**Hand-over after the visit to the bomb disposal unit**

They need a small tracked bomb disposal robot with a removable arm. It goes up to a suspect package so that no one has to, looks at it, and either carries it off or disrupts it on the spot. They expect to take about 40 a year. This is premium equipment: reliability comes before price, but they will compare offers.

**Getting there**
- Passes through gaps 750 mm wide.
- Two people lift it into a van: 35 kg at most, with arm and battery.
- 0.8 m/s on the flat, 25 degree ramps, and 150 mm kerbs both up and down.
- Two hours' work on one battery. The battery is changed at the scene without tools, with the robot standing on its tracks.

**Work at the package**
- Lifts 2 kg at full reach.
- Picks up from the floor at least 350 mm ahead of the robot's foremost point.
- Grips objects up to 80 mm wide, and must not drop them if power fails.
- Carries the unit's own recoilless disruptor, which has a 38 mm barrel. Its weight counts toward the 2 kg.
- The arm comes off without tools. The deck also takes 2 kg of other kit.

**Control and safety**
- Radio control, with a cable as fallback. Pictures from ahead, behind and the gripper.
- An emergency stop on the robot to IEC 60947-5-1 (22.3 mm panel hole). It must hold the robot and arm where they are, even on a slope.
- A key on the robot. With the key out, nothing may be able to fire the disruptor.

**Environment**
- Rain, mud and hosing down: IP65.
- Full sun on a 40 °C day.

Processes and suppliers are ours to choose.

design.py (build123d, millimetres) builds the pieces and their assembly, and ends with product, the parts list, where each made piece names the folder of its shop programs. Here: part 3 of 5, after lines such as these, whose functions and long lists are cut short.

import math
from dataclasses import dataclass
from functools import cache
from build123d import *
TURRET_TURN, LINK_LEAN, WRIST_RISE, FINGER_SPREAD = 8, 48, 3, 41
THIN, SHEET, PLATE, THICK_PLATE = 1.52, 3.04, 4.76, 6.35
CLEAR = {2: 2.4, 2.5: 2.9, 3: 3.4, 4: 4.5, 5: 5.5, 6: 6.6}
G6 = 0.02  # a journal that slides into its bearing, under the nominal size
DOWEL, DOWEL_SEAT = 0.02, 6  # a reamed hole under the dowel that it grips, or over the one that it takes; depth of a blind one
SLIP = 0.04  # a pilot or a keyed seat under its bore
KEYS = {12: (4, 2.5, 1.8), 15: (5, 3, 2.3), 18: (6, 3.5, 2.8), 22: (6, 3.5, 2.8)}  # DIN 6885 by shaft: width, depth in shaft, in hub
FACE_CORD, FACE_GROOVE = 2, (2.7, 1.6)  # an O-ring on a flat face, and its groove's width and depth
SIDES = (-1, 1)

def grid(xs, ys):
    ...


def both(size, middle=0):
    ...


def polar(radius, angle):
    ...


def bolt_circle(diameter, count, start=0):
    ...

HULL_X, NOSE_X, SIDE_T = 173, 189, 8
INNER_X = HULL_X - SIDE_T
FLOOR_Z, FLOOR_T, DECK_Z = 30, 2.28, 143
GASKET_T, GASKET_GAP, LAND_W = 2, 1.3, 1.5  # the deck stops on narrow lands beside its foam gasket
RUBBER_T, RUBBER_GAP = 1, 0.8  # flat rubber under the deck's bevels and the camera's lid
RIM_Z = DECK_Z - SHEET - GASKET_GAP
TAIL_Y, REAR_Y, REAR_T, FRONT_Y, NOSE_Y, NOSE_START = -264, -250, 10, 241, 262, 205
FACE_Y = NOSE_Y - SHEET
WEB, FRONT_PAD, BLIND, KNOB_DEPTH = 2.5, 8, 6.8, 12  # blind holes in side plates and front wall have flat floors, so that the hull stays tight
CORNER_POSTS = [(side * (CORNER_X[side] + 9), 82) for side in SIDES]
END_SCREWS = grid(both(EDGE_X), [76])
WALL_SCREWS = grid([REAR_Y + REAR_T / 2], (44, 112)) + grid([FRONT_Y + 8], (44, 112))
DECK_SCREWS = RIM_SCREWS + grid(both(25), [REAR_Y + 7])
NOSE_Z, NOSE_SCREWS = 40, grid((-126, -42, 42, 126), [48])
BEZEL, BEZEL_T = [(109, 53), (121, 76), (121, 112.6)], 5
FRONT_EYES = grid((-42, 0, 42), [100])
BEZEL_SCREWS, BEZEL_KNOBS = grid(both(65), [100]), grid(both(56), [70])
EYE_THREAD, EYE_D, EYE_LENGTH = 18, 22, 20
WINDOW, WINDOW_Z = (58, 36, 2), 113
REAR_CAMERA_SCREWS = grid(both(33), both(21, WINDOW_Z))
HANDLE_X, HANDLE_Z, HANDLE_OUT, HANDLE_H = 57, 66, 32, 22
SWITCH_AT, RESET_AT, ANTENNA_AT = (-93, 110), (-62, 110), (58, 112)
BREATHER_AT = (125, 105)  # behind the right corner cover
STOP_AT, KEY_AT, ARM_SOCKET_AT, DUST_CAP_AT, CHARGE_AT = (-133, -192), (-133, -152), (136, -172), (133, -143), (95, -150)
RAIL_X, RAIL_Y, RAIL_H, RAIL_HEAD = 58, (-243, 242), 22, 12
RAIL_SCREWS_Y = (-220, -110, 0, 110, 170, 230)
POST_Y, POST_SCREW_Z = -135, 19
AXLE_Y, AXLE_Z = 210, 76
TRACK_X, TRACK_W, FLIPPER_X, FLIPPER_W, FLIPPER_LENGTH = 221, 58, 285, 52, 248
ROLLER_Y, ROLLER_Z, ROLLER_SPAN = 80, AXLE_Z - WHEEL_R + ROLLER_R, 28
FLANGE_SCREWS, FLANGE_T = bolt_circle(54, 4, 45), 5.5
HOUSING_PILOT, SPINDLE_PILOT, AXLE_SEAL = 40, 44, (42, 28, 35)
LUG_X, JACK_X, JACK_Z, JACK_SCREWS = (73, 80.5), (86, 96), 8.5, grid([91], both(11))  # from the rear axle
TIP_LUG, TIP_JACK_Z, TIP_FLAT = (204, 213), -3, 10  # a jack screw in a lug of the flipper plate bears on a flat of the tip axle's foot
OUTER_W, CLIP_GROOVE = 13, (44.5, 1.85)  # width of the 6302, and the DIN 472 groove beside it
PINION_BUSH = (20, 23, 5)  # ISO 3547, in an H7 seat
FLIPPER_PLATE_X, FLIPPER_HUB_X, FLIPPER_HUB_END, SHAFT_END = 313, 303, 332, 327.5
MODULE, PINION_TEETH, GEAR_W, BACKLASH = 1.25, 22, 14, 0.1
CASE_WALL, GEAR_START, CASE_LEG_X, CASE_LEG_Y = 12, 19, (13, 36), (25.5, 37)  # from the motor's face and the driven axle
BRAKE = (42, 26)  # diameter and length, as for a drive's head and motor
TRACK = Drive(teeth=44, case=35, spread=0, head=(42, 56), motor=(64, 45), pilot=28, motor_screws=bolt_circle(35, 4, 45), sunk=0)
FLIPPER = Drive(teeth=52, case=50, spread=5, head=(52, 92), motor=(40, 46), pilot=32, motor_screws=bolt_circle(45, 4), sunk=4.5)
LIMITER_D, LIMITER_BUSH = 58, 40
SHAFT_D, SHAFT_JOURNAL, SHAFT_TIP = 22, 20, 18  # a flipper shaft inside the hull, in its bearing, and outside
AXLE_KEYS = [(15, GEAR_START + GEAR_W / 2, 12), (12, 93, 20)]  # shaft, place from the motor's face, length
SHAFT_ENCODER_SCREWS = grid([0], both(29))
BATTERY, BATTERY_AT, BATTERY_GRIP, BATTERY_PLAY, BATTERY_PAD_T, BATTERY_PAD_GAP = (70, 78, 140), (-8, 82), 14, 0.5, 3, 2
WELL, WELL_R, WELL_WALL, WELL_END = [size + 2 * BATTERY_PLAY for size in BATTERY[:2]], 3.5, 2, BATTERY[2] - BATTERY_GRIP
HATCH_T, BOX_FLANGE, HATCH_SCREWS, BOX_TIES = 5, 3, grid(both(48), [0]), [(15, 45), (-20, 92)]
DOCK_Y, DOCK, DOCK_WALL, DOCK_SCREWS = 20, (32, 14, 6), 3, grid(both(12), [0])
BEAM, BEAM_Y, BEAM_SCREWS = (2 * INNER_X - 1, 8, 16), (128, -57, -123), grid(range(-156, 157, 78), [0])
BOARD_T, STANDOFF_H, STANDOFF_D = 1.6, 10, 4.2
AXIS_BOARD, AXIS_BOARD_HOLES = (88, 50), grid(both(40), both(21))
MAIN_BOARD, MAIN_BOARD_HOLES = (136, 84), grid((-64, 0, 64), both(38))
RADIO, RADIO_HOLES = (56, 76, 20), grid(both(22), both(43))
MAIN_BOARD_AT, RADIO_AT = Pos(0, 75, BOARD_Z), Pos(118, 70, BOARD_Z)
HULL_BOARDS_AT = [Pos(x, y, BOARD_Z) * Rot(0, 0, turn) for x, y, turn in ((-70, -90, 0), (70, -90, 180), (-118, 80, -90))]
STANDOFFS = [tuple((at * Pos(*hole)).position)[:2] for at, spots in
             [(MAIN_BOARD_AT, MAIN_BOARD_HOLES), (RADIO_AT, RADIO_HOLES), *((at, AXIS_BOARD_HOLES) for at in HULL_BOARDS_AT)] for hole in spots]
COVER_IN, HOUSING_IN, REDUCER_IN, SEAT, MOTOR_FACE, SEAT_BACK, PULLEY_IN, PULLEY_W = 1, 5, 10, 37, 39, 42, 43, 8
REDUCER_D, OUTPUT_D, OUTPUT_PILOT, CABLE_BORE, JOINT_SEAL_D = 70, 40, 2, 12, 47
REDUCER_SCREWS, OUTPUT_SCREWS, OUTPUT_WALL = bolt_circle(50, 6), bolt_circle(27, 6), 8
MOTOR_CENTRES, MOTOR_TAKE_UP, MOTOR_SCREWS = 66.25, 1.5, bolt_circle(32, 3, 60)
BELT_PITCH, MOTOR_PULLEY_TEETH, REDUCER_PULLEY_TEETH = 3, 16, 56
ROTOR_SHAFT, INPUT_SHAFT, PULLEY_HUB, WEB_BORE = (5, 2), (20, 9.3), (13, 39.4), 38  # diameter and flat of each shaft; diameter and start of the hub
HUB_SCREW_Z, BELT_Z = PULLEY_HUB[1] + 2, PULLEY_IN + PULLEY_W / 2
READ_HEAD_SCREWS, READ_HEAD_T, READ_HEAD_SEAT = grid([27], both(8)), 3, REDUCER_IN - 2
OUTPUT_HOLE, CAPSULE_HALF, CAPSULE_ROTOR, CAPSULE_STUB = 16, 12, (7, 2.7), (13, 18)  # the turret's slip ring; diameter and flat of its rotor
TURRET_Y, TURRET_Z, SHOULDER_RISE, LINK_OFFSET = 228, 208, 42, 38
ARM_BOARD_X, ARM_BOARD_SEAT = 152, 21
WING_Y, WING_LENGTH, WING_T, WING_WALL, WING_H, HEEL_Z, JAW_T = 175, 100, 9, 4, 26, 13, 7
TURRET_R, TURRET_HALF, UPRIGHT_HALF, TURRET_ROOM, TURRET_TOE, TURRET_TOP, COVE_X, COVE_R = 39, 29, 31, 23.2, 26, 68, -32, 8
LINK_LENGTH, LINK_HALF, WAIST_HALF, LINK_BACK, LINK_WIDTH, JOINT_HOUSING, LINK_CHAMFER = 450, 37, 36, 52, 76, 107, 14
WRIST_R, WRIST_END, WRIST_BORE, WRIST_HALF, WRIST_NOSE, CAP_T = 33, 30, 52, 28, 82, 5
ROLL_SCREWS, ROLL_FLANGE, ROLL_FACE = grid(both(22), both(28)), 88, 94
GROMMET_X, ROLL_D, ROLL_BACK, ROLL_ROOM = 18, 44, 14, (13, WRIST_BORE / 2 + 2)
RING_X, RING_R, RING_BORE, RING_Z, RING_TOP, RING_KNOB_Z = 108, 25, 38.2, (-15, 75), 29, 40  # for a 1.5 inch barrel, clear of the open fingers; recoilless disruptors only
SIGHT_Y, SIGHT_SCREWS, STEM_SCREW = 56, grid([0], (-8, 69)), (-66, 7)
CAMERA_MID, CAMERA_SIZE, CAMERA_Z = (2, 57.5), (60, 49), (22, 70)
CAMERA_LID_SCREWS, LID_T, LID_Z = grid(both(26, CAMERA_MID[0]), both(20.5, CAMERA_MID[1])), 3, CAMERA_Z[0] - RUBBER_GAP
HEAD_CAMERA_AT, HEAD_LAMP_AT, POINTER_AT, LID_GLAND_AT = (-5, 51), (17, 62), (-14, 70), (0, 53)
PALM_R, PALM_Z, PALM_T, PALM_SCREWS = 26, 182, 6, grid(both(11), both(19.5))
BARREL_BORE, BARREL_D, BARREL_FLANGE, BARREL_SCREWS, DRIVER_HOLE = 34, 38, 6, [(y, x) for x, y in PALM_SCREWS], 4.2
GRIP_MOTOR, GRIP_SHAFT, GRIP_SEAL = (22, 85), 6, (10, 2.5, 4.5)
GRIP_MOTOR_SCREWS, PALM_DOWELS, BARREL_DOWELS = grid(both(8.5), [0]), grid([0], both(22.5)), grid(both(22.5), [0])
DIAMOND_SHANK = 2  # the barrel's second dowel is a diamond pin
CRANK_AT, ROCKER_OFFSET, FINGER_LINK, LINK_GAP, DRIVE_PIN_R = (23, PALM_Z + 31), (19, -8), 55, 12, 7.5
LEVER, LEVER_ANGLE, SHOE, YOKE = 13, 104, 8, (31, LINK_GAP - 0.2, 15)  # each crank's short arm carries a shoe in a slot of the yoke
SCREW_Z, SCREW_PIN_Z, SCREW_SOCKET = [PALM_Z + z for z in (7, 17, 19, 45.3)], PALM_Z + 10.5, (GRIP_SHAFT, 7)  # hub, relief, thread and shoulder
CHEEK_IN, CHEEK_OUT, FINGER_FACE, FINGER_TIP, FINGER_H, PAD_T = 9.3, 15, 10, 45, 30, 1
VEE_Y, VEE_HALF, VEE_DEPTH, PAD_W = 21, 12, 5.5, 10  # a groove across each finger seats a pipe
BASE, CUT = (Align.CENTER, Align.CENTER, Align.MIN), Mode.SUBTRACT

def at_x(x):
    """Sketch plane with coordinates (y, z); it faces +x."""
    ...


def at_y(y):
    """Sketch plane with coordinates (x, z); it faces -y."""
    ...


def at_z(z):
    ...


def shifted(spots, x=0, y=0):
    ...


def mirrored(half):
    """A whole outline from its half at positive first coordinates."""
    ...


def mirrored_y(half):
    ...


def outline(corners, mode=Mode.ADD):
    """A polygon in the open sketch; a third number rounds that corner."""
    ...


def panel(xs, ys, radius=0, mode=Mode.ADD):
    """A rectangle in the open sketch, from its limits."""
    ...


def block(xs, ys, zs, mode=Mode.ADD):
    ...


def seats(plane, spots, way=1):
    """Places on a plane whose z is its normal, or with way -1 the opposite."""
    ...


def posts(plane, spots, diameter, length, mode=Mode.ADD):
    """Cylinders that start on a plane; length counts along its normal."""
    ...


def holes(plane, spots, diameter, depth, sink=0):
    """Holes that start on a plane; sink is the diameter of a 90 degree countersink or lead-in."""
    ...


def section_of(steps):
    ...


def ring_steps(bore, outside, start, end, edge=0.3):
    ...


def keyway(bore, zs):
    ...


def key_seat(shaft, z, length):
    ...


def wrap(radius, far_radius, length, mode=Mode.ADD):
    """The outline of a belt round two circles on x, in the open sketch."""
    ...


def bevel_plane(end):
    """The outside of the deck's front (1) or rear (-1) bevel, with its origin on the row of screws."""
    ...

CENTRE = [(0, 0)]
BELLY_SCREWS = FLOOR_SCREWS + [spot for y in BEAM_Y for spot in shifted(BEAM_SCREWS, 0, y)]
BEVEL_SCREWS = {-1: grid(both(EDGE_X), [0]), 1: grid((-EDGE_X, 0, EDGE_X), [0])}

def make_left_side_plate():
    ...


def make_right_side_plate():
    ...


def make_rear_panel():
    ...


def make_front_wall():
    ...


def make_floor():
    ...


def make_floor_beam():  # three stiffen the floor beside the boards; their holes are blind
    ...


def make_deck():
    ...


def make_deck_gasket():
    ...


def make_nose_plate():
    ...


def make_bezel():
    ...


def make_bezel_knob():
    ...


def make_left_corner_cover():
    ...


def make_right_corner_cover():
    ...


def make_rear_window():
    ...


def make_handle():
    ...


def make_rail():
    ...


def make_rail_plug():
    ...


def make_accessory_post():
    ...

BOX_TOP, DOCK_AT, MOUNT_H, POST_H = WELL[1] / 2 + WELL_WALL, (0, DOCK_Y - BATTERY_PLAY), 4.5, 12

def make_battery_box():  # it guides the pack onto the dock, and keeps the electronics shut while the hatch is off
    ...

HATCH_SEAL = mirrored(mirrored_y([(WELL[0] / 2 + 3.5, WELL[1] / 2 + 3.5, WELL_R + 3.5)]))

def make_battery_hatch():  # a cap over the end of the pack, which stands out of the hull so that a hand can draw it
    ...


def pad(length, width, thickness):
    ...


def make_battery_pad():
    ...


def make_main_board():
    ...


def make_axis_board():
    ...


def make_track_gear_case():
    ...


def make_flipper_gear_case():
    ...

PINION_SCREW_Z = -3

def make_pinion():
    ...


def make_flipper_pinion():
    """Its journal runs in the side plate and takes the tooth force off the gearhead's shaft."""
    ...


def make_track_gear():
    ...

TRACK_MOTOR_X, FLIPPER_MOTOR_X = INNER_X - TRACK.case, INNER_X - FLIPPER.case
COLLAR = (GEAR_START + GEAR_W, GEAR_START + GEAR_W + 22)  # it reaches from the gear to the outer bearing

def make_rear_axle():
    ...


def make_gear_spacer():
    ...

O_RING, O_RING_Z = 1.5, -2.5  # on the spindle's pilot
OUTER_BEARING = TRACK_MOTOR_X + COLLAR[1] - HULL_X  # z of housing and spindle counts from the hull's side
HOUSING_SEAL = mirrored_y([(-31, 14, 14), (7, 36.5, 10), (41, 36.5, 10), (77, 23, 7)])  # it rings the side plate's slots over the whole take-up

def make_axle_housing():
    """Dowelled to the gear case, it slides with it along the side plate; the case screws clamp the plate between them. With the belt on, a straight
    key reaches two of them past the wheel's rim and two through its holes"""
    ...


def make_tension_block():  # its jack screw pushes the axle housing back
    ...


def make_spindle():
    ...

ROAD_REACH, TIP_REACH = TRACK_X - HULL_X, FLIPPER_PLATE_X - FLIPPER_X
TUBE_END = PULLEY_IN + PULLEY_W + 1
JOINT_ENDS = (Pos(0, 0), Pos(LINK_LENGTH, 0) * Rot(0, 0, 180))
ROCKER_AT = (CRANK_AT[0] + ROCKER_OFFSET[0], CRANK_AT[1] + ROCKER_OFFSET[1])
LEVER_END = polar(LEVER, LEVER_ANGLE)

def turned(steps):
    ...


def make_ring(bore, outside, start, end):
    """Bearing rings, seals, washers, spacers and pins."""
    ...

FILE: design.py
@cache
def make_screw(standard):
    """A hexagon socket screw from its name, such as ISO4762 M4x12."""
    kind, size = standard.split()
    d, length = map(float, size[1:].split("x"))
    key = {2: 1.5, 2.5: 2, 3: 2.5, 4: 3, 5: 4, 6: 5}[d] if kind == "ISO4762" else {2.5: 1.5, 3: 2, 4: 2.5, 5: 3, 6: 4}[d]
    if kind == "ISO4762":
        across = {2: 3.8, 2.5: 4.5}.get(d, 1.5 * d + 1)
        head = [(d, 0), (across, 0), (across, d, d / 10), (0, d)]
    elif kind == "ISO7380":
        across = 10.5 if d == 6 else 1.9 * d
        head = [(d, 0), (across, 0), (across, 0.1 * d), (0.85 * across, 0.32 * d), (0.5 * across, 0.55 * d), (0, 0.55 * d)]
    elif kind == "ISO10642":
        head = [(d, -0.62 * d), (2.24 * d, 0), (0, 0)]
    else:
        head, key = [(d, 0), (0, 0)], d / 2
    with BuildPart() as screw:
        revolve(section_of([(0, -length), (d, -length, d / 10), *head]), Axis.Z)
        with BuildSketch(at_z(head[-1][1])):
            RegularPolygon(key / 2, 6, major_radius=False)
        extrude(amount=-0.4 * d, mode=CUT)
    return screw.part


def hexagon(across_flats, start, end):
    with BuildSketch(at_z(start)) as sketch:
        RegularPolygon(across_flats / 2, 6, major_radius=False)
    extrude(sketch.sketch, end - start)


def make_hexagon_screw(thread, length, across_flats, height):
    with BuildPart() as screw:
        revolve(section_of([(0, -length), (thread, -length, thread / 10), (thread, 0), (0, 0)]), Axis.Z)
        hexagon(across_flats, 0, height)
    return screw.part


def make_nut(thread, across_flats, height):
    with BuildPart() as nut:
        hexagon(across_flats, 0, height)
        holes(at_z(0), CENTRE, thread, height)
    return nut.part


def make_key(shaft, length):
    width, depth, _ = KEYS[shaft]
    with BuildPart() as key:
        extrude(key_seat(shaft, 0, length), width)
    return key.part


def make_standoff():
    head = STANDOFF_D + 0.1
    return turned([(0, 0), (head, 0), (head, 1.5), (STANDOFF_D, 1.5), (STANDOFF_D, STANDOFF_H), (3, STANDOFF_H), (3, 4), (0, 4)])


def make_o_ring(mean_diameter):
    with BuildPart() as ring:
        Torus(mean_diameter / 2, O_RING / 2)
    return ring.part


def make_face_seal(corners):
    """An O-ring as it lies in a groove that is sunk from z = 0 toward +z."""
    with BuildSketch(at_z(FACE_GROOVE[1] / 2)) as middle:
        outline(corners)
    path = middle.sketch.wire()
    with BuildPart() as ring:
        with BuildSketch(Plane(path @ 0, z_dir=path % 0)):
            Circle(FACE_CORD / 2)
        sweep(path=path)
    return ring.part


def make_dowel(diameter, length):
    return turned([(0, 0), (diameter, 0, 0.3), (diameter, length, 0.3), (0, length)])


def make_diamond_pin(diameter, length, shank):
    """A shouldered pin whose head is relieved along x: its two lands clock a flange, whatever the distance to the round dowel."""
    land, head = diameter / 4, diameter - G6
    with BuildPart() as pin:
        revolve(section_of([(0, 0), (DIAMOND_SHANK, 0, 0.3), (DIAMOND_SHANK, shank), (head, shank), (head, length, 0.3), (0, length)]), Axis.Z)
        with BuildSketch(at_z(shank)):
            Circle(diameter)
            outline(mirrored([(land / 2, -diameter / 2), (0.4 * diameter, 0), (land / 2, diameter / 2)]), CUT)
        extrude(amount=length - shank, mode=CUT)
    return pin.part


def make_clip(groove, outside, thickness, gap):
    with BuildPart() as clip:
        add(make_ring(groove, outside, 0, thickness))
        block((0, outside), both(gap / 2), (0, thickness), CUT)
    return clip.part


MOTOR_KEY = (12, GEAR_START + 3, 18)


def make_gearmotor(drive):
    """Planetary head, brushless motor, and brake with its sensor cap."""
    (across, head), can, brake = drive.head, drive.motor[0], BRAKE[1] - drive.length
    with BuildPart() as motor:
        revolve(section_of([(12.1, 2), (drive.pilot - SLIP, 2), (drive.pilot - SLIP, 0), (across, 0, 0.5), (across, -head), (can, -head), (can, brake), (BRAKE[0], brake),
                            (BRAKE[0], -drive.length, 2), (0, -drive.length), (0, -20), (12.1, -20)]))
        block((18, drive.lead[0]), both(7), both(7, drive.lead[2]))
        holes(at_z(0), drive.motor_screws, 4, -10)
    return motor.part


def make_gearmotor_shaft():
    with BuildPart() as shaft:
        revolve(section_of([(0, -19.9), (12, -19.9), (12, GEAR_START + GEAR_W, 0.5), (0, GEAR_START + GEAR_W)]))
        extrude(key_seat(*MOTOR_KEY), 5, mode=CUT)
    return shaft.part


LIMITER_END, ROTOR_D, ROTOR_SCREW_Z = FLIPPER.case - 2, SHAFT_D + 6, 15.5


def make_limiter_hub():
    with BuildPart() as hub:
        revolve(section_of([(SHAFT_D, CASE_WALL + 1), (LIMITER_D, CASE_WALL + 1, 1), (LIMITER_D, GEAR_START), (LIMITER_BUSH, GEAR_START),
                            (LIMITER_BUSH, LIMITER_END, 0.8), (SHAFT_D, LIMITER_END)]))
        keyway(SHAFT_D, (0, LIMITER_END))
    return hub.part


def make_limiter_nut():
    rim = [(LIMITER_D - under, *rest) for under, *rest in ((0, 0), (0, 5), (6, 5), (6, 6), (0, 6), (0, 7.5), (4, 8), (4, 14, 0.8))]
    return turned([(LIMITER_BUSH, 0), *rim, (LIMITER_BUSH, 14)])


def make_shaft_encoder():
    with BuildPart() as encoder:
        Cylinder(23, 12, align=BASE)
        block(both(5), both(33), (0, 3))
        holes(at_z(0), CENTRE, ROTOR_D + 0.2, 12)
        holes(at_z(0), SHAFT_ENCODER_SCREWS, CLEAR[3], 3)
    return encoder.part


def make_shaft_encoder_rotor():
    with BuildPart() as rotor:
        add(make_ring(SHAFT_D, ROTOR_D, 1, 19))
        holes(at_x(0), [(0, ROTOR_SCREW_Z)], 3, ROTOR_D / 2)
    return rotor.part


def make_reducer_case():
    with BuildPart() as case:
        revolve(section_of([(OUTPUT_D + 0.1, REDUCER_IN), (REDUCER_D, REDUCER_IN, 0.3), (REDUCER_D, SEAT, 0.5), (20.1, SEAT), (20.1, 30), (OUTPUT_D + 0.1, 30)]))
        holes(at_z(SEAT), REDUCER_SCREWS, 4, -9)
        holes(at_z(REDUCER_IN), READ_HEAD_SCREWS, 2, 6)
    return case.part


def make_reducer_output():
    """Flexspline with its output flange and the tube that guards the cable."""
    with BuildPart() as output:
        revolve(section_of([(17, -OUTPUT_PILOT), (OUTPUT_D, -OUTPUT_PILOT, 0.5), (OUTPUT_D, 29.9), (36, 29.9), (36, 16), (14, 16),
                            (14, TUBE_END), (CABLE_BORE, TUBE_END, 0.6), (CABLE_BORE, 13, 1), (17, 13)]))
        holes(at_z(-OUTPUT_PILOT), OUTPUT_SCREWS, 5, 10)
    return output.part


def with_flat(steps, shaft, start):
    """A turned shaft with a flat from `start` to its end."""
    with BuildPart() as part:
        revolve(section_of(steps), Axis.Z)
        block(shaft, both(shaft[0]), (start, TUBE_END), CUT)
    return part.part


def make_wave_generator():
    end = PULLEY_IN + PULLEY_W
    return with_flat([(15, 21), (35.8, 21), (35.8, 29.9), (INPUT_SHAFT[0], 29.9), (INPUT_SHAFT[0], end, 0.4), (15, end)], INPUT_SHAFT, PULLEY_IN)


def make_joint_rotor():
    return with_flat(ring_steps(0, ROTOR_SHAFT[0], 10.1, PULLEY_IN + PULLEY_W), ROTOR_SHAFT, PULLEY_HUB[1])


def make_slip_ring():
    across, bore = OUTPUT_HOLE - 0.1, CAPSULE_ROTOR[0] + 0.1
    return turned([(0, -CAPSULE_HALF), (across, -CAPSULE_HALF, 0.5), (across, CAPSULE_HALF, 0.5), (bore, CAPSULE_HALF), (bore, -8), (0, -8)])


def make_slip_ring_rotor():
    return with_flat(ring_steps(0, CAPSULE_ROTOR[0], -7.9, CAPSULE_STUB[1]), CAPSULE_ROTOR, CAPSULE_STUB[0])


READ_HEAD_LEAD, MOTOR_LEAD = (30.5, 0, REDUCER_IN - 1.7), (24, 0, 26)


def make_read_head():
    with BuildPart() as head:
        block((23.4, READ_HEAD_LEAD[0]), both(11), (REDUCER_IN - READ_HEAD_T, REDUCER_IN))
        holes(at_z(REDUCER_IN), READ_HEAD_SCREWS, CLEAR[2], -READ_HEAD_T)
        holes(at_z(READ_HEAD_SEAT), READ_HEAD_SCREWS, 4.2, -READ_HEAD_T)
    return head.part


def make_joint_motor():
    with BuildPart() as motor:
        revolve(section_of([(0, 6), (28, 6, 1), (28, 13), (43, 13, 1), (43, MOTOR_FACE, 0.3), (5.1, MOTOR_FACE), (5.1, 10), (0, 10)]))
        block((18, MOTOR_LEAD[0]), both(5), both(4, MOTOR_LEAD[2]))
        holes(at_z(MOTOR_FACE), MOTOR_SCREWS, 3, -7)
    return motor.part


def pulley_radius(teeth):
    return teeth * BELT_PITCH / (2 * math.pi) - 0.38


def pulley(steps, shaft, screw_z):
    diameter, flat = shaft
    with BuildPart() as wheel:
        revolve(section_of(steps), Axis.Z)
        with BuildSketch():
            Circle(diameter / 2)
            panel((flat, diameter), both(diameter), mode=CUT)
        extrude(amount=TUBE_END, mode=CUT)
        holes(at_x(0), [(0, screw_z)], 3, REDUCER_D / 2)
    return wheel.part

def make_motor_pulley():
    """Its flanges guide the belt; the set screw sits in the hub, clear of the teeth."""
    across, (hub, start) = 2 * pulley_radius(MOTOR_PULLEY_TEETH), PULLEY_HUB
    flange, end = across + 3.5, PULLEY_IN + PULLEY_W
    track = shifted(mirrored_y([(flange, -3.2), (across, -3.2)]), 0, BELT_Z)
    return pulley([(0, start), (hub, start), (hub, PULLEY_IN), (flange, PULLEY_IN), *track, (flange, end), (0, end)], ROTOR_SHAFT, HUB_SCREW_Z)


def make_reducer_pulley():
    """It has no flanges, so that the belt slides on from the side."""
    return pulley(ring_steps(0, 2 * pulley_radius(REDUCER_PULLEY_TEETH), PULLEY_IN, PULLEY_IN + PULLEY_W), INPUT_SHAFT, BELT_Z)


def make_joint_belt():
    near, far = pulley_radius(REDUCER_PULLEY_TEETH), pulley_radius(MOTOR_PULLEY_TEETH)
    with BuildPart() as belt:
        with BuildSketch():
            wrap(near + 1.2, far + 1.2, MOTOR_CENTRES)
            wrap(near, far, MOTOR_CENTRES, CUT)
        extrude(amount=3, both=True)
    return belt.part


ROLL_SOCKET, GRIP_LEAD = (13.7, 0, ROLL_FACE), (0, 13, 8 - GRIP_MOTOR[1])


def make_roll_actuator():
    with BuildPart() as actuator:
        with BuildSketch(at_z(WRIST_NOSE)):
            RectangleRounded(2 * WRIST_HALF, 2 * WRIST_R, 3)
        extrude(amount=ROLL_FLANGE - WRIST_NOSE)
        posts(at_z(ROLL_BACK), CENTRE, ROLL_D, WRIST_NOSE - ROLL_BACK)
        holes(at_z(ROLL_FLANGE), CENTRE, 34.1, -15)
        holes(at_z(WRIST_NOSE), ROLL_SCREWS, CLEAR[4], ROLL_FLANGE)
        block(both(5.1), both(2.4), (ROLL_BACK, ROLL_BACK + 5), CUT)
    return actuator.part


def make_roll_output():
    with BuildPart() as output:
        revolve(section_of([(0, ROLL_FLANGE - 14.9), (34, ROLL_FLANGE - 14.9), (34, ROLL_FLANGE + 0.4), (2 * PALM_R, ROLL_FLANGE + 0.4),
                            (2 * PALM_R, ROLL_FACE, 0.4), (0, ROLL_FACE)]))
        holes(at_z(ROLL_FACE), BARREL_SCREWS, 3, -6)
        holes(at_z(ROLL_FACE), BARREL_DOWELS, 3 + DOWEL, -4.5)
        block(both(2.3, ROLL_SOCKET[0]), both(3.3), (ROLL_FACE - 3.5, ROLL_FACE), CUT)  # JST GH socket
    return output.part


def make_grip_servo():
    """Planetary head 32 long, motor 32, encoder and drive 21."""
    across, length = GRIP_MOTOR
    with BuildPart() as servo:
        revolve(section_of([(0, -length), (across, -length, 1), (across, 0), (12, 0), (12, 2), (GRIP_SHAFT + 0.1, 2), (GRIP_SHAFT + 0.1, -10), (0, -10)]))
        block(both(3), (10, GRIP_LEAD[1] + 2), (2 - length, GRIP_LEAD[2]))
        holes(at_z(0), GRIP_MOTOR_SCREWS, 2, -6)
    return servo.part


def make_grip_servo_shaft():
    with BuildPart() as shaft:
        revolve(section_of(ring_steps(0, GRIP_SHAFT - G6, -9.9, 13.5)))
        holes(at_x(-GRIP_SHAFT / 2), [(0, SCREW_PIN_Z - PALM_Z)], 2, GRIP_SHAFT)
    return shaft.part


def socketed(steps, pins):
    """A round unit with a JST PH socket in its back."""
    with BuildPart() as unit:
        revolve(section_of(steps), Axis.Z)
        block(both(pins + 1.1), both(2.4), both(5, steps[0][1]), CUT)
    return unit.part


def make_eye(thread, across, crown, pins):
    """A camera, lamp or pointer in a threaded barrel, its glass set in a rim."""
    return socketed([(0, -EYE_LENGTH), (thread, -EYE_LENGTH, 0.6), (thread, 0), (across, 0), (across, BEZEL_T, 0.5), (across - 3, BEZEL_T),
                     (across - 4, BEZEL_T - 1), (crown, BEZEL_T - 1), (crown - 2, BEZEL_T), (0, BEZEL_T)], pins)


def make_lamp():
    barrel = make_eye(EYE_THREAD, EYE_D, 7, 2)
    with BuildPart() as lamp:
        add(barrel)
        posts(at_z(BEZEL_T - 1), bolt_circle(12.5, 8), 3.5, 0.8)
    return lamp.part


def make_rear_camera():
    with BuildPart() as camera:
        block(both(36.5), both(24), (-5, 0))
        block(both(16), both(16), (-18, -5))
        posts(at_z(0), CENTRE, 28, 5)
        posts(at_z(5), CENTRE, 12, 2)
        posts(at_z(5), bolt_circle(21, 10), 4, 1.5)
        holes(at_z(0), shifted(REAR_CAMERA_SCREWS, 0, -WINDOW_Z), 2.5, -5)
    return camera.part


PANEL_DEPTH, PANEL_THREAD = 18, 11


def panel_steps(thread):
    """What lies behind the panel: thread and contact block."""
    return [(0, -PANEL_DEPTH), (thread - 2, -PANEL_DEPTH, 0.5), (thread - 2, -PANEL_THREAD), (thread, -PANEL_THREAD), (thread, 0)]


def make_stop_switch():
    return socketed([*panel_steps(22), (30, 0), (30, 10, 1), (20.2, 10), (20.2, 1), (0, 1)], 4)


def make_stop_mushroom():
    return turned([(0, 4), (20, 4), (20, 13), (38, 13), (40, 14.5), (40, 19), (36, 21.5), (24, 23), (0, 23.5)])


def make_push_switch(thread):
    return socketed([*panel_steps(thread), (thread + 4, 0), (thread + 4, 4, 1.5), (thread - 4, 4), (thread - 4, 3), (thread - 6, 3), (thread - 6, 5, 0.6), (0, 5)], 2)


def make_power_switch():
    """A key switch with its key in; the bow stands out past the deck's edge, where fingers can grip it."""
    switch = socketed([*panel_steps(22), (26, 0), (26, 5, 1.5), (0, 5)], 2)
    with BuildPart() as keyed:
        add(switch)
        block(both(4), both(1.1), (4, 17))
        block(both(9), both(1.1), (17, 30))
    return keyed.part


def make_firing_socket():
    return turned([(0, -7), (8, -7, 0.5), (8, 0), (12, 0), (12, 2), (10, 2), (10, 3), (12, 3), (12, 12, 1), (0, 12)])


def make_breather():
    with BuildPart() as breather:
        revolve(section_of([(0, -10), (12, -10, 0.8), (12, 0), (16, 0), (16, 6, 1.2), (0, 6)]), Axis.Z)
        hexagon(17, 0, 2.5)
    return breather.part


def make_capped_socket(thread, cap, height):
    """A socket or key switch under its cap."""
    return turned([*panel_steps(thread), (thread + 5, 0), (thread + 5, 2), (cap - 3, 2), (cap - 3, 3), (cap, 3), (cap, height, 1.5), (0, height)])


PLUG_TOP, ARM_HEADER = 44, (-5.5, 0, -16.4)


def make_arm_socket():
    x, _, z = ARM_HEADER
    with BuildPart() as socket:
        revolve(section_of([*panel_steps(22), (29, 0), (29, 3, 0.5), (20, 3), (20, 15), (0, 15)]))
        block((-11, x), both(11), both(5, z), CUT)
        block((x, 3), both(9), both(4.6, z))  # side-entry Micro-Fit 2x5 header
        block(both(6.5, x), both(8.05), both(3.5, z), CUT)
    return socket.part


def make_arm_plug():
    with BuildPart() as plug:
        revolve(section_of([(0, 15), (20, 15), (20, 5), (26, 5, 1), (26, 18, 1), (19, 18), (19, 24), (22, 24, 1), (22, 32, 1), (17, 32), (17, PLUG_TOP), (0, PLUG_TOP)]))
        block(both(11), both(4), (35, 42))
    return plug.part


def make_dust_cap():
    """The arm socket's cap, which lies on its chain while the arm is plugged in."""
    return turned([(20, 0), (24, 0, 0.5), (24, 9, 1.5), (5, 9), (5, 10.5, 0.5), (0, 10.5), (0, 7), (20, 7)])


def make_antenna_socket():
    with BuildPart() as socket:
        revolve(section_of([*panel_steps(12), (11, 0), (11, 12), (0, 12)]))
        block(both(11), both(11), (0, 2))
    return socket.part


def make_antenna():
    with BuildPart() as antenna:
        revolve(section_of([(0, 12), (11, 12), (11, 4), (14, 4, 0.5), (14, 17, 1), (11, 17), (11, 29, 2), (0, 29)]))
        with Locations(Pos(0, 0, 23) * Rot(68, 0, 0)):
            add(turned([(0, 0), (7, 0), (7, 16), (10, 24), (10, 86, 2), (0, 86)]))
    return antenna.part


def make_gland(cable):
    with BuildPart() as gland:
        revolve(section_of([(0, -8), (12, -8), (12, 5.5), (16.7, 5.5), (16.7, 17), (12, 22), (0, 22)]))
        hexagon(15, 0, 3.5)
        holes(at_z(-8), CENTRE, cable, 30)
    return gland.part


def make_thumb_screw(thread, length, collar, head, across):
    """With a negative length it is a thumb nut, tapped so deep."""
    with BuildPart() as screw:
        revolve(section_of([(0, -length), (thread, -length, 0.5), (thread, 0), (0.6 * across, 0), (0.6 * across, collar), (across, collar, 1),
                            (across, collar + head, 1), (0, collar + head)]))
        holes(at_z(collar), bolt_circle(across + 2, 8), 5, head)
    return screw.part


def make_aiming_laser():
    with BuildPart() as sight:
        with Locations((0, SIGHT_Y)):
            add(turned([(0, -2), (20, -2, 2), (20, 6), (25, 6), (25, 12), (32, 12, 1), (32, 22, 1), (25, 22), (25, 38), (32, 38, 1), (32, 48, 1), (25, 48),
                        (28, 52), (28, 63, 1), (14, 63), (14, 60), (0, 60)]))
        block(both(7), (RING_TOP, RING_TOP + 4), (-13, 74))
        block(both(9), (RING_TOP + 3, SIGHT_Y - 11), (12, 48))
        for z in (17, 43):
            block(both(19), both(4, SIGHT_Y), both(4, z))
        holes(at_y(RING_TOP), SIGHT_SCREWS, CLEAR[4], -4)
    return sight.part


CONTACTS, CONTACT_D, SOCKET_NOSE, MATED = grid(both(3.6), [0]), 4.3, (13.2, 5.9), 8  # XT60


def make_battery():
    top = BATTERY[2]
    floor = top - MATED - 0.5
    with BuildPart() as battery:
        Box(*BATTERY, align=BASE)
        fillet(battery.edges(), 3)
        block(both(8), both(4.3, DOCK_Y), (floor, top), CUT)
        block(both(SOCKET_NOSE[0] / 2), both(SOCKET_NOSE[1] / 2, DOCK_Y), (floor, floor + MATED))  # the live side has the shrouded sockets
        holes(at_z(floor), shifted(CONTACTS, 0, DOCK_Y), CONTACT_D, MATED)
    return battery.part


def make_battery_dock():
    with BuildPart() as dock:
        Box(*DOCK, align=BASE)
        block(both(7.75), both(4.1), (-MATED, DOCK[2] + DOCK_WALL))
        chamfer(dock.edges().group_by(Axis.Z)[0], 0.7)
        block(*(both(size / 2 + 0.2) for size in SOCKET_NOSE), (-MATED, 0), CUT)
        posts(at_z(0), CONTACTS, CONTACT_D, 1 - MATED)  # the pins stand back in their hood
        holes(at_z(DOCK[2]), DOCK_SCREWS, 3, -4)
    return dock.part


RADIO_SOCKET, RADIO_AERIAL = (-8, RADIO[1] / 2, 11), (-8, -RADIO[1] / 2 - 6, 11)


def make_radio():
    with BuildPart() as radio:
        Box(*RADIO, align=BASE)
        Box(RADIO[0], RADIO[1] + 18, 2, align=BASE)
        for x in range(-20, 21, 8):
            block(both(2, x), both(RADIO[1] / 2), (RADIO[2] - 3, RADIO[2]), CUT)
        holes(at_z(0), RADIO_HOLES, CLEAR[3], 2)
        block(both(7.1, RADIO_SOCKET[0]), both(5, RADIO_SOCKET[1]), both(2.4, RADIO_SOCKET[2]), CUT)
        posts(at_y(RADIO_AERIAL[1]), [RADIO_AERIAL[::2]], 6.35, -6)
    return radio.part


def make_tie_mount(height):
    """The bundle lies on it along x."""
    with BuildPart() as mount:
        Box(12, 12, 1.2, align=BASE)
        Box(7, 6, height, align=BASE)
        block(both(2), both(3), (height - 3.3, height - 1.3), CUT)
    return mount.part


# ================================================================ frames
def outboard(side, x, y, z=AXLE_Z, forward=1):
    """On a cross axis, with z pointing outboard."""
    return Plane((side * x, y, z), x_dir=(0, forward, 0), z_dir=(side, 0, 0)).location


def rear(x):
    return [outboard(side, x, -AXLE_Y) for side in SIDES]


def front(x):
    return [outboard(side, x, AXLE_Y) for side in SIDES]


def on(frames, *places):
    """Every place in every frame."""
    return [frame * place for frame in (frames if isinstance(frames, list) else [frames]) for place in places]


def lift(z):
    return Pos(0, 0, z)


FLIP, TO_X, TO_Y = Rot(180, 0, 0), Rot(0, 90, 0), Rot(-90, 0, 0)
TRACK_DRIVES, FLIPPER_DRIVE = rear(TRACK_MOTOR_X), outboard(1, FLIPPER_MOTOR_X, AXLE_Y, forward=-1)
GEARMOTORS = on(TRACK_DRIVES, Pos(TRACK.centres, 0)) + on(FLIPPER_DRIVE, Pos(FLIPPER.centres, 0))
GEARMOTOR_SHAFTS = on(GEARMOTORS, Rot(0, 0, 180 / PINION_TEETH))
SHAFT, LIMITER = outboard(1, 0, AXLE_Y), outboard(1, FLIPPER_MOTOR_X, AXLE_Y)
ENCODER = outboard(1, -INNER_X, AXLE_Y)
WHEELS = rear(TRACK_X) + front(TRACK_X) + front(FLIPPER_X)
ROAD_ROLLERS = [outboard(side, TRACK_X, y, ROLLER_Z) for side in SIDES for y in both(ROLLER_Y)]
TIP_ROLLERS = on(front(FLIPPER_X), Pos(FLIPPER_LENGTH, 0) * FLIP)
ROLLERS = ROAD_ROLLERS + TIP_ROLLERS
NOSE = Plane((0, FACE_Y, 0), x_dir=(-1, 0, 0), z_dir=(0, 1, 0)).location
TAIL, DECK, UNDER_DECK = at_y(REAR_Y), at_z(DECK_Z), at_z(DECK_Z - SHEET)
WELL_AT = outboard(1, -HULL_X, *BATTERY_AT)
DOCK_FACE = WELL_AT * Pos(*DOCK_AT, WELL_END)
CASE_FACES = [*((at, TRACK) for at in rear(HULL_X + FLANGE_T)), (FLIPPER_DRIVE * lift(FLIPPER.case + SIDE_T), FLIPPER)]
CASE_SEATS = [at * Pos(*spot) for at, drive in CASE_FACES for spot in drive.screws]
JACKS, JACK_LENGTH = on(rear(HULL_X), lift(JACK_Z) * TO_X), 25
TIP_JACKS, TIP_JACK_LENGTH, TIP_WASHER_T = on(front(FLIPPER_PLATE_X), lift(TIP_JACK_Z) * Rot(0, -90, 0)), 45, 1.6
AXLE_SEATS, TIP_SEATS = on(ROAD_ROLLERS, FLIP * lift(ROAD_REACH + SIDE_T)), on(TIP_ROLLERS, FLIP * lift(TIP_REACH + THICK_PLATE))
RAIL_SEATS = seats(UNDER_DECK, grid(both(RAIL_X), RAIL_SCREWS_Y), -1)
HANDLE_SEATS, REAR_CAMERA_SEATS = seats(TAIL.offset(-REAR_T), grid(both(HANDLE_X), [HANDLE_Z]), -1), seats(TAIL, REAR_CAMERA_SCREWS)
WASHER_T = 1

PEDESTAL = Plane((0, TURRET_Y, TURRET_Z), x_dir=(0, -1, 0), z_dir=(0, 0, -1)).location
WINGS = [Pos(0, WING_Y, DECK_Z + RAIL_H) * Rot(0, 0, turn) for turn in (180, 0)]
TURRET = Pos(0, TURRET_Y, TURRET_Z) * Rot(0, 0, TURRET_TURN)
SHOULDER = TURRET * outboard(-1, LINK_OFFSET, 0, SHOULDER_RISE)
LINK = SHOULDER * Rot(0, 0, -90 - LINK_LEAN)
LINK_JOINTS = on(LINK, *JOINT_ENDS)
WRIST = TURRET * Pos(0, *polar(LINK_LENGTH, 90 + LINK_LEAN)) * lift(SHOULDER_RISE) * Rot(90 - WRIST_RISE, 0, 0)
JOINTS = [PEDESTAL, *LINK_JOINTS]
OUTPUTS = [TURRET * FLIP, SHOULDER, WRIST * outboard(-1, LINK_OFFSET, 0, 0)]
JOINT_MOTORS = on(JOINTS, Pos(MOTOR_CENTRES, 0))
ARM_BOARDS = on(JOINTS, Pos(ARM_BOARD_X, 0, ARM_BOARD_SEAT))
CAP, RING = WRIST * Pos(WRIST_END, 0) * TO_X, WRIST * Pos(RING_X, 0)
CAMERA_FRONT, CAMERA_BACK = at_z(CAMERA_Z[1]), at_z(LID_Z - LID_T)
HANDS = on(WRIST, *(Rot(0, 0, turn) * at_y(0).location for turn in (180, 0)))  # x outward, y toward the finger tips
CRANKS, ROCKERS = (on(HANDS, Pos(*pivot) * Rot(0, 0, 90 - FINGER_SPREAD)) for pivot in (CRANK_AT, ROCKER_AT))
FINGERS = on(HANDS, Pos(*CRANK_AT) * Pos(*polar(FINGER_LINK, 90 - FINGER_SPREAD)))
KNUCKLES = on(FINGERS, Pos(0, 0), Pos(*ROCKER_OFFSET))
SHOES = on(CRANKS, Pos(*LEVER_END) * Rot(0, 0, FINGER_SPREAD - 90))
YOKE_RISE = polar(LEVER, LEVER_ANGLE + 90 - FINGER_SPREAD)[1]
VEE_ANGLE = math.degrees(math.atan(VEE_DEPTH / VEE_HALF))
PAD_SEATS = [Pos(-FINGER_FACE, FINGER_TIP - 1 - PAD_W / 2),
             *(Pos(-FINGER_FACE, VEE_Y + side * VEE_HALF) * Rot(0, 0, side * VEE_ANGLE) * Pos(0, -side * (PAD_W / 2 + 0.2)) for side in SIDES)]
HERE = [Location()]
WALL_RUNS = ((-1, 105), (1, 115), (1, 95))
TIE_MOUNTS = [*(Pos(x, y, FLOOR_Z) * Rot(0, 0, turn) for x, y, turn in ((-22, -18, -90), (22, -18, -90), (122, -28, -90), (-135, 150, -30))),
              *(outboard(side, INNER_X, -ROLLER_Y, z, -1) * FLIP for side, z in WALL_RUNS), WRIST * Pos(0, 10, ROLL_BACK) * FLIP]
TIE_POSTS = [*(outboard(side, HULL_X - WEB, 0, z, -1) * FLIP for side, z in WALL_RUNS[1:]), Pos(-80, 112, FLOOR_Z),
             PEDESTAL * Pos(86, 0, SEAT_BACK) * Rot(0, 0, 180), TURRET * Pos(-9, TURRET_ROOM, 33) * Rot(90, 0, 135)]

# Cap screws are class 12.9. All screws and nuts but the thumb screws, thumb nuts and those that tension the belts are set in medium thread
# locker, which is not listed as a join
SCREWS = {
    "Wall screw": "ISO7380 M4x16", "Floor screw": "ISO7380 M3x8", "Deck screw": "ISO10642 M3x10", "Bevel screw": "ISO7380 M4x10",
    "Tail screw": "ISO7380 M4x10", "Nose screw": "ISO7380 M4x12", "Chin screw": "ISO7380 M3x8", "Corner screw": "ISO7380 M4x20",
    "Bezel screw": "ISO10642 M3x10", "Rear camera screw": "ISO7380 M2.5x16", "Handle screw": "ISO4762 M6x20", "Rail screw": "ISO7380 M4x10",
    "Post screw": "ISO4026 M4x6", "Board screw": "ISO4762 M3x6", "Radio screw": "ISO4762 M3x6", "Case screw": "ISO7380 M5x25",
    "Gearmotor screw": "ISO4762 M4x20", "Pinion screw": "ISO4026 M3x4", "Flange screw": "ISO4762 M4x10", "Encoder screw": "ISO4762 M3x8",
    "Wheel screw": "ISO7380 M4x16", "End screw": "ISO10642 M5x16", "Roller screw": "ISO7380 M5x10", "Axle bolt": "ISO7380 M6x20",
    "Flipper screw": "ISO4762 M4x16", "Hub screw": "ISO4026 M4x10", "Reducer screw": "ISO10642 M4x12", "Output screw": "ISO4762 M5x14",
    "Read head screw": "ISO4762 M2x6", "Motor screw": "ISO7380 M3x8", "Pulley screw": "ISO4026 M3x4", "Pedestal cover screw": "ISO10642 M3x10",
    "Pedestal floor screw": "ISO7380 M3x8", "Wing screw": "ISO4762 M5x10", "Turret cover screw": "ISO4762 M2.5x6", "Cradle screw": "ISO10642 M3x10",
    "Joint cover screw": "ISO7380 M3x8", "Link cover screw": "ISO4762 M3x20", "Cap screw": "ISO7380 M3x12", "Clamp screw": "ISO4762 M5x16",
    "Roll screw": "ISO4762 M4x12", "Sight screw": "ISO4762 M4x12", "Camera lid screw": "ISO4762 M2.5x10", "Camera foot screw": "ISO4762 M3x10",
    "Palm screw": "ISO4762 M3x12", "Grip servo screw": "ISO4762 M2x12", "Rotor screw": "ISO4026 M3x4", "Bridge screw": "ISO7380 M3x10",
    "Jack screw": f"ISO4762 M5x{JACK_LENGTH}", "Flipper motor screw": "ISO4762 M4x16", "Hatch screw": "ISO7380 M5x25", "Dock screw": "ISO7380 M3x6",
    "Sleeve screw": "ISO4026 M4x6", "Barrel screw": "ISO4762 M3x10", "Pipe screw": "ISO4762 M3x8", "Stem screw": "ISO7380 M3x6",
}
placed = {}


def copies(name, piece, places):
    """The copies of one piece; the order of assembly reads their places from `placed`."""
    placed[name] = places
    return [place * piece for place in places]


def screws(name, places):
    return copies(name, make_screw(SCREWS[name]), places)


if __name__ == "__main__":
    assembly = Compound(children=[
        *copies("Left side plate", make_left_side_plate(), HERE),  # Left side plate
        *copies("Right side plate", make_right_side_plate(), HERE),  # Right side plate
        *copies("Rear panel", make_rear_panel(), HERE),  # Rear panel
        *copies("Front wall", make_front_wall(), HERE),  # Front wall
        *copies("Floor", make_floor(), [lift(FLOOR_Z - FLOOR_T)]),  # Floor
        *copies("Floor beam", make_floor_beam(), [Pos(0, y, FLOOR_Z) for y in BEAM_Y]),  # Floor beam
        *copies("Deck", make_deck(), HERE),  # Deck
        *copies("Deck gasket", make_deck_gasket(), [lift(RIM_Z - (GASKET_T - GASKET_GAP) / 2)]),  # Deck gasket
        *copies("Nose plate", make_nose_plate(), [NOSE]),  # Nose plate
        *copies("Bezel", make_bezel(), [NOSE]),  # Bezel
        *copies("Bezel knob", make_bezel_knob(), [NOSE * Pos(*spot, BEZEL_T - 3) * Rot(0, 0, turn) for spot, turn in zip(BEZEL_KNOBS, (0, 90))]),  # Bezel knob
        *copies("Left corner cover", make_left_corner_cover(), HERE),  # Left corner cover
        *copies("Right corner cover", make_right_corner_cover(), HERE),  # Right corner cover
        *copies("Corner spacer", make_ring(4.3, 8, 0, REAR_Y - TAIL_Y), seats(TAIL, CORNER_POSTS)),  # Corner spacer
        *copies("Rear window", make_rear_window(), seats(TAIL, [(0, WINDOW_Z)], -1)),  # Rear window
        *copies("Handle", make_handle(), seats(TAIL, [(0, HANDLE_Z)])),  # Handle
        *copies("Rail", make_rail(), seats(DECK, grid(both(RAIL_X), [0]))),  # Rail
        *copies("Rail plug", make_rail_plug(), on(placed["Rail"], Pos(0, RAIL_Y[0]), Pos(0, RAIL_Y[1]) * Rot(0, 0, 180))),  # Rail plug
        *copies("Accessory post", make_accessory_post(), seats(DECK, [(RAIL_X, POST_Y)])),  # Accessory post
        *screws("Wall screw", [at for side in SIDES for at in seats(at_x(side * HULL_X), WALL_SCREWS, side)]),  # Wall screw
        *screws("Floor screw", seats(at_z(FLOOR_Z - FLOOR_T), BELLY_SCREWS, -1)),  # Floor screw
        *screws("Deck screw", seats(DECK, DECK_SCREWS)),  # Deck screw
        *screws("Bevel screw", [at for end in SIDES for at in seats(bevel_plane(end), BEVEL_SCREWS[end])]),  # Bevel screw
        *copies("Bevel washer", make_ring(4, 8, *both(RUBBER_T / 2)), on(placed["Bevel screw"], lift(-SHEET - RUBBER_GAP / 2))),  # Bevel washer
        *screws("Tail screw", seats(at_y(TAIL_Y - THIN), END_SCREWS)),  # Tail screw
        *screws("Corner screw", seats(at_y(TAIL_Y - THIN), CORNER_POSTS)),  # Corner screw
        *screws("Nose screw", seats(at_y(NOSE_Y), END_SCREWS, -1)),  # Nose screw
        *screws("Chin screw", seats(at_y(NOSE_Y), NOSE_SCREWS, -1)),  # Chin screw
        *screws("Bezel screw", on(NOSE, *seats(at_z(BEZEL_T), BEZEL_SCREWS))),  # Bezel screw
        *copies("Rear camera washer", make_ring(2.7, 5.5, 0, WASHER_T), REAR_CAMERA_SEATS),  # Rear camera washer
        *screws("Rear camera screw", on(REAR_CAMERA_SEATS, lift(WASHER_T))),  # Rear camera screw
        *copies("Handle washer", make_ring(6.4, 11, 0, WASHER_T), HANDLE_SEATS),  # Handle washer
        *screws("Handle screw", on(HANDLE_SEATS, lift(WASHER_T))),  # Handle screw
        *copies("Rail washer", make_ring(4.3, 8, 0, WASHER_T), RAIL_SEATS),  # Rail washer
        *screws("Rail screw", on(RAIL_SEATS, lift(WASHER_T))),  # Rail screw
        *screws("Post screw", seats(at_x(RAIL_X + RAIL_HEAD + 6), [(POST_Y, DECK_Z + POST_SCREW_Z)])),  # Post screw
        *copies("Camera", make_eye(EYE_THREAD, EYE_D, 12, 3), [NOSE * Pos(*FRONT_EYES[1]), *on(WRIST, *seats(CAMERA_FRONT, [HEAD_CAMERA_AT]))]),  # Camera
        *copies("Lamp", make_lamp(), on(NOSE, *seats(at_z(0), FRONT_EYES[::2])) + on(WRIST, *seats(CAMERA_FRONT, [HEAD_LAMP_AT]))),  # Lamp
        *copies("Rear camera", make_rear_camera(), seats(TAIL.offset(-REAR_T), [(0, WINDOW_Z)])),  # Rear camera
        *copies("Stop switch", make_stop_switch(), seats(DECK, [STOP_AT])),  # Stop switch
        *copies("Stop mushroom", make_stop_mushroom(), seats(DECK, [STOP_AT])),  # Stop mushroom
        *copies("Power switch", make_power_switch(), seats(TAIL, [SWITCH_AT])),  # Power switch
        *copies("Reset button", make_push_switch(19), seats(TAIL, [RESET_AT])),  # Reset button
        *copies("Reset nut", make_nut(19, 22, 3), seats(TAIL.offset(-WEB), [RESET_AT], -1)),  # Reset nut
        *copies("Hull vent", make_breather(), seats(TAIL, [BREATHER_AT])),  # Hull vent
        *copies("Arming switch", make_capped_socket(22, 24, 16), seats(DECK, [KEY_AT])),  # Arming switch
        *copies("Charge socket", make_capped_socket(12, 17, 15), seats(DECK, [CHARGE_AT])),  # Charge socket
        *copies("Arm socket", make_arm_socket(), seats(DECK, [ARM_SOCKET_AT])),  # Arm socket
        *copies("Arm plug", make_arm_plug(), seats(DECK, [ARM_SOCKET_AT])),  # Arm plug
        *copies("Dust cap", make_dust_cap(), seats(DECK, [DUST_CAP_AT])),  # Dust cap
        *copies("Antenna socket", make_antenna_socket(), seats(TAIL, [ANTENNA_AT])),  # Antenna socket
        *copies("Antenna", make_antenna(), on(seats(TAIL, [ANTENNA_AT]), Rot(0, 0, 19))),  # Antenna
        *copies("Large panel nut", make_nut(22, 26, 4), seats(UNDER_DECK, [STOP_AT, KEY_AT, ARM_SOCKET_AT], -1) + seats(TAIL.offset(-WEB), [SWITCH_AT], -1)),  # Large panel nut
        *copies("Small panel nut", make_nut(12, 16, 3), seats(UNDER_DECK, [CHARGE_AT], -1) + seats(TAIL.offset(-WEB), [ANTENNA_AT], -1)),  # Small panel nut
        *copies("Standoff", make_standoff(), seats(at_z(FLOOR_Z - FLOOR_T), STANDOFFS)),  # Standoff
        *copies("Battery box", make_battery_box(), [WELL_AT]),  # Battery box
        *copies("Battery dock", make_battery_dock(), [DOCK_FACE]),  # Battery dock
        *screws("Dock screw", on(DOCK_FACE, *seats(at_z(DOCK[2] + DOCK_WALL), DOCK_SCREWS))),  # Dock screw
        *copies("Hatch washer", make_ring(5.3, 10, 0, WASHER_T), on(WELL_AT, *seats(at_z(SIDE_T + BOX_FLANGE), HATCH_SCREWS))),  # Hatch washer
        *screws("Hatch screw", on(placed["Hatch washer"], lift(WASHER_T))),  # Hatch screw
        *copies("Battery", make_battery(), [WELL_AT * Pos(0, -BATTERY_PLAY, -BATTERY_GRIP)]),  # Battery
        *copies("Battery hatch", make_battery_hatch(), [WELL_AT]),  # Battery hatch
        *copies("Hatch O-ring", make_face_seal(HATCH_SEAL), [WELL_AT * FLIP]),  # Hatch O-ring
        *copies("Battery pad", make_battery_pad(), [WELL_AT * lift(-BATTERY_GRIP - (BATTERY_PAD_T + BATTERY_PAD_GAP) / 2)]),  # Battery pad
        *copies("Hatch plate", pad(60, 40, 0.8), [WELL_AT * lift(-BATTERY_GRIP - BATTERY_PAD_GAP - WELL_WALL - 0.8)]),  # Hatch plate
        *copies("Hatch nut", make_thumb_screw(5, -12, 14, 8, 18), on(WELL_AT, *seats(at_z(-HATCH_T), HATCH_SCREWS, -1))),  # Hatch nut
        *copies("Main board", make_main_board(), [MAIN_BOARD_AT]),  # Main board
        *copies("Axis board", make_axis_board(), HULL_BOARDS_AT + ARM_BOARDS),  # Axis board
        *screws("Board screw", on(HULL_BOARDS_AT + ARM_BOARDS, *seats(at_z(BOARD_T), AXIS_BOARD_HOLES)) + on(MAIN_BOARD_AT, *seats(at_z(BOARD_T), MAIN_BOARD_HOLES))),  # Board screw
        *copies("Radio", make_radio(), [RADIO_AT]),  # Radio
        *screws("Radio screw", on(RADIO_AT, *seats(at_z(2), RADIO_HOLES))),  # Radio screw
        *copies("Track gear case", make_track_gear_case(), TRACK_DRIVES),  # Track gear case
        *copies("Flipper gear case", make_flipper_gear_case(), [FLIPPER_DRIVE]),  # Flipper gear case
        *copies("Case washer", make_ring(5.3, 10, 0, WASHER_T), CASE_SEATS),  # Case washer
        *screws("Case screw", on(CASE_SEATS, lift(WASHER_T))),  # Case screw
        *copies("Case dowel", make_dowel(5, 20), [at * Pos(*spot, -20) for at, drive in CASE_FACES for spot in drive.dowels]),  # Case dowel
        *copies("Tension block", make_tension_block(), rear(HULL_X)),  # Tension block
        *screws("Jack screw", on(JACKS, lift(LUG_X[1] + JACK_LENGTH))),  # Jack screw
        *copies("Jack nut", make_nut(5, 8, 4.7), on(JACKS, lift(JACK_X[1])) + on(TIP_JACKS, lift(-TIP_LUG[0]))),  # Jack nut
        *copies("Track motor", make_gearmotor(TRACK), GEARMOTORS[:2]),  # Track motor

        *copies("Track motor shaft", make_gearmotor_shaft(), GEARMOTOR_SHAFTS[:2]),  # Track motor shaft
        *copies("Flipper motor", make_gearmotor(FLIPPER), GEARMOTORS[2:]),  # Flipper motor
        *copies("Flipper motor shaft", make_gearmotor_shaft(), GEARMOTOR_SHAFTS[2:]),  # Flipper motor shaft
        *screws("Gearmotor screw", on(GEARMOTORS[:2], *seats(at_z(CASE_WALL), TRACK.motor_screws))),  # Gearmotor screw
        *screws("Flipper motor screw", on(GEARMOTORS[2], *seats(at_z(CASE_WALL - FLIPPER.sunk), FLIPPER.motor_screws))),  # Flipper motor screw
        *copies("Motor key", make_key(*MOTOR_KEY[::2]), on(GEARMOTOR_SHAFTS, lift(MOTOR_KEY[1]))),  # Motor key
        *copies("Pinion", make_pinion(), on(GEARMOTOR_SHAFTS[:2], lift(GEAR_START))),  # Pinion
        *copies("Flipper pinion", make_flipper_pinion(), on(GEARMOTOR_SHAFTS[2], lift(GEAR_START))),  # Flipper pinion
        *copies("Pinion bush", make_ring(*PINION_BUSH[:2], 0, PINION_BUSH[2]), on(GEARMOTORS[2], lift(FLIPPER.case))),  # Pinion bush
        *screws("Pinion screw", on(GEARMOTOR_SHAFTS, Pos(0, 10, GEAR_START + PINION_SCREW_Z) * TO_Y)),  # Pinion screw
        *copies("Track gear", make_track_gear(), on(TRACK_DRIVES, lift(GEAR_START))),  # Track gear
        *copies("Gear spacer", make_gear_spacer(), TRACK_DRIVES),  # Gear spacer
        *copies("Rear axle", make_rear_axle(), TRACK_DRIVES),  # Rear axle
        *copies("Gear key", make_key(*AXLE_KEYS[0][::2]), on(TRACK_DRIVES, lift(AXLE_KEYS[0][1]))),  # Gear key
        *copies("Hub key", make_key(*AXLE_KEYS[1][::2]), on(TRACK_DRIVES, lift(AXLE_KEYS[1][1]))),  # Hub key
        *copies("Axle bearing inner", make_ring(15, 20.4, 0, 9), on(TRACK_DRIVES, lift(CASE_WALL - 9))),  # Axle bearing inner
        *copies("Axle bearing outer", make_ring(20.5, 32, 0, 9), on(TRACK_DRIVES, lift(CASE_WALL - 9))),  # Axle bearing outer
        *copies("Wheel bearing inner", make_ring(15, 23.9, 0, OUTER_W), on(TRACK_DRIVES, lift(COLLAR[1]))),  # Wheel bearing inner
        *copies("Wheel bearing outer", make_ring(24, 42, 0, OUTER_W), on(TRACK_DRIVES, lift(COLLAR[1]))),  # Wheel bearing outer
        *copies("Bearing circlip", make_clip(37, CLIP_GROOVE[0], 1.75, 8), rear(HULL_X + OUTER_BEARING + OUTER_W)),  # Bearing circlip
        *copies("Axle housing", make_axle_housing(), rear(HULL_X)),  # Axle housing
        *copies("Axle seal", make_ring(15, *AXLE_SEAL), rear(HULL_X)),  # Axle seal
        *copies("Spindle", make_spindle(), front(HULL_X)),  # Spindle
        *copies("Housing O-ring", make_face_seal(HOUSING_SEAL), rear(HULL_X)),  # Housing O-ring
        *copies("Spindle O-ring", make_o_ring(SPINDLE_PILOT - 0.8 * O_RING), front(HULL_X + O_RING_Z)),  # Spindle O-ring
        *screws("Flange screw", on(front(HULL_X), *seats(at_z(FLANGE_T), FLANGE_SCREWS)) + on(rear(HULL_X), *seats(at_z(FLANGE_T), JACK_SCREWS))),  # Flange screw
        *copies("Shaft seal", make_ring(SHAFT_JOURNAL - SLIP, 30, 2, 7), front(HULL_X)),  # Shaft seal
        *copies("Shaft bearing inner", make_ring(SHAFT_JOURNAL, 25.4, 0, 9), front(INNER_X)),  # Shaft bearing inner
        *copies("Shaft bearing outer", make_ring(25.5, 37, 0, 9), front(INNER_X)),  # Shaft bearing outer
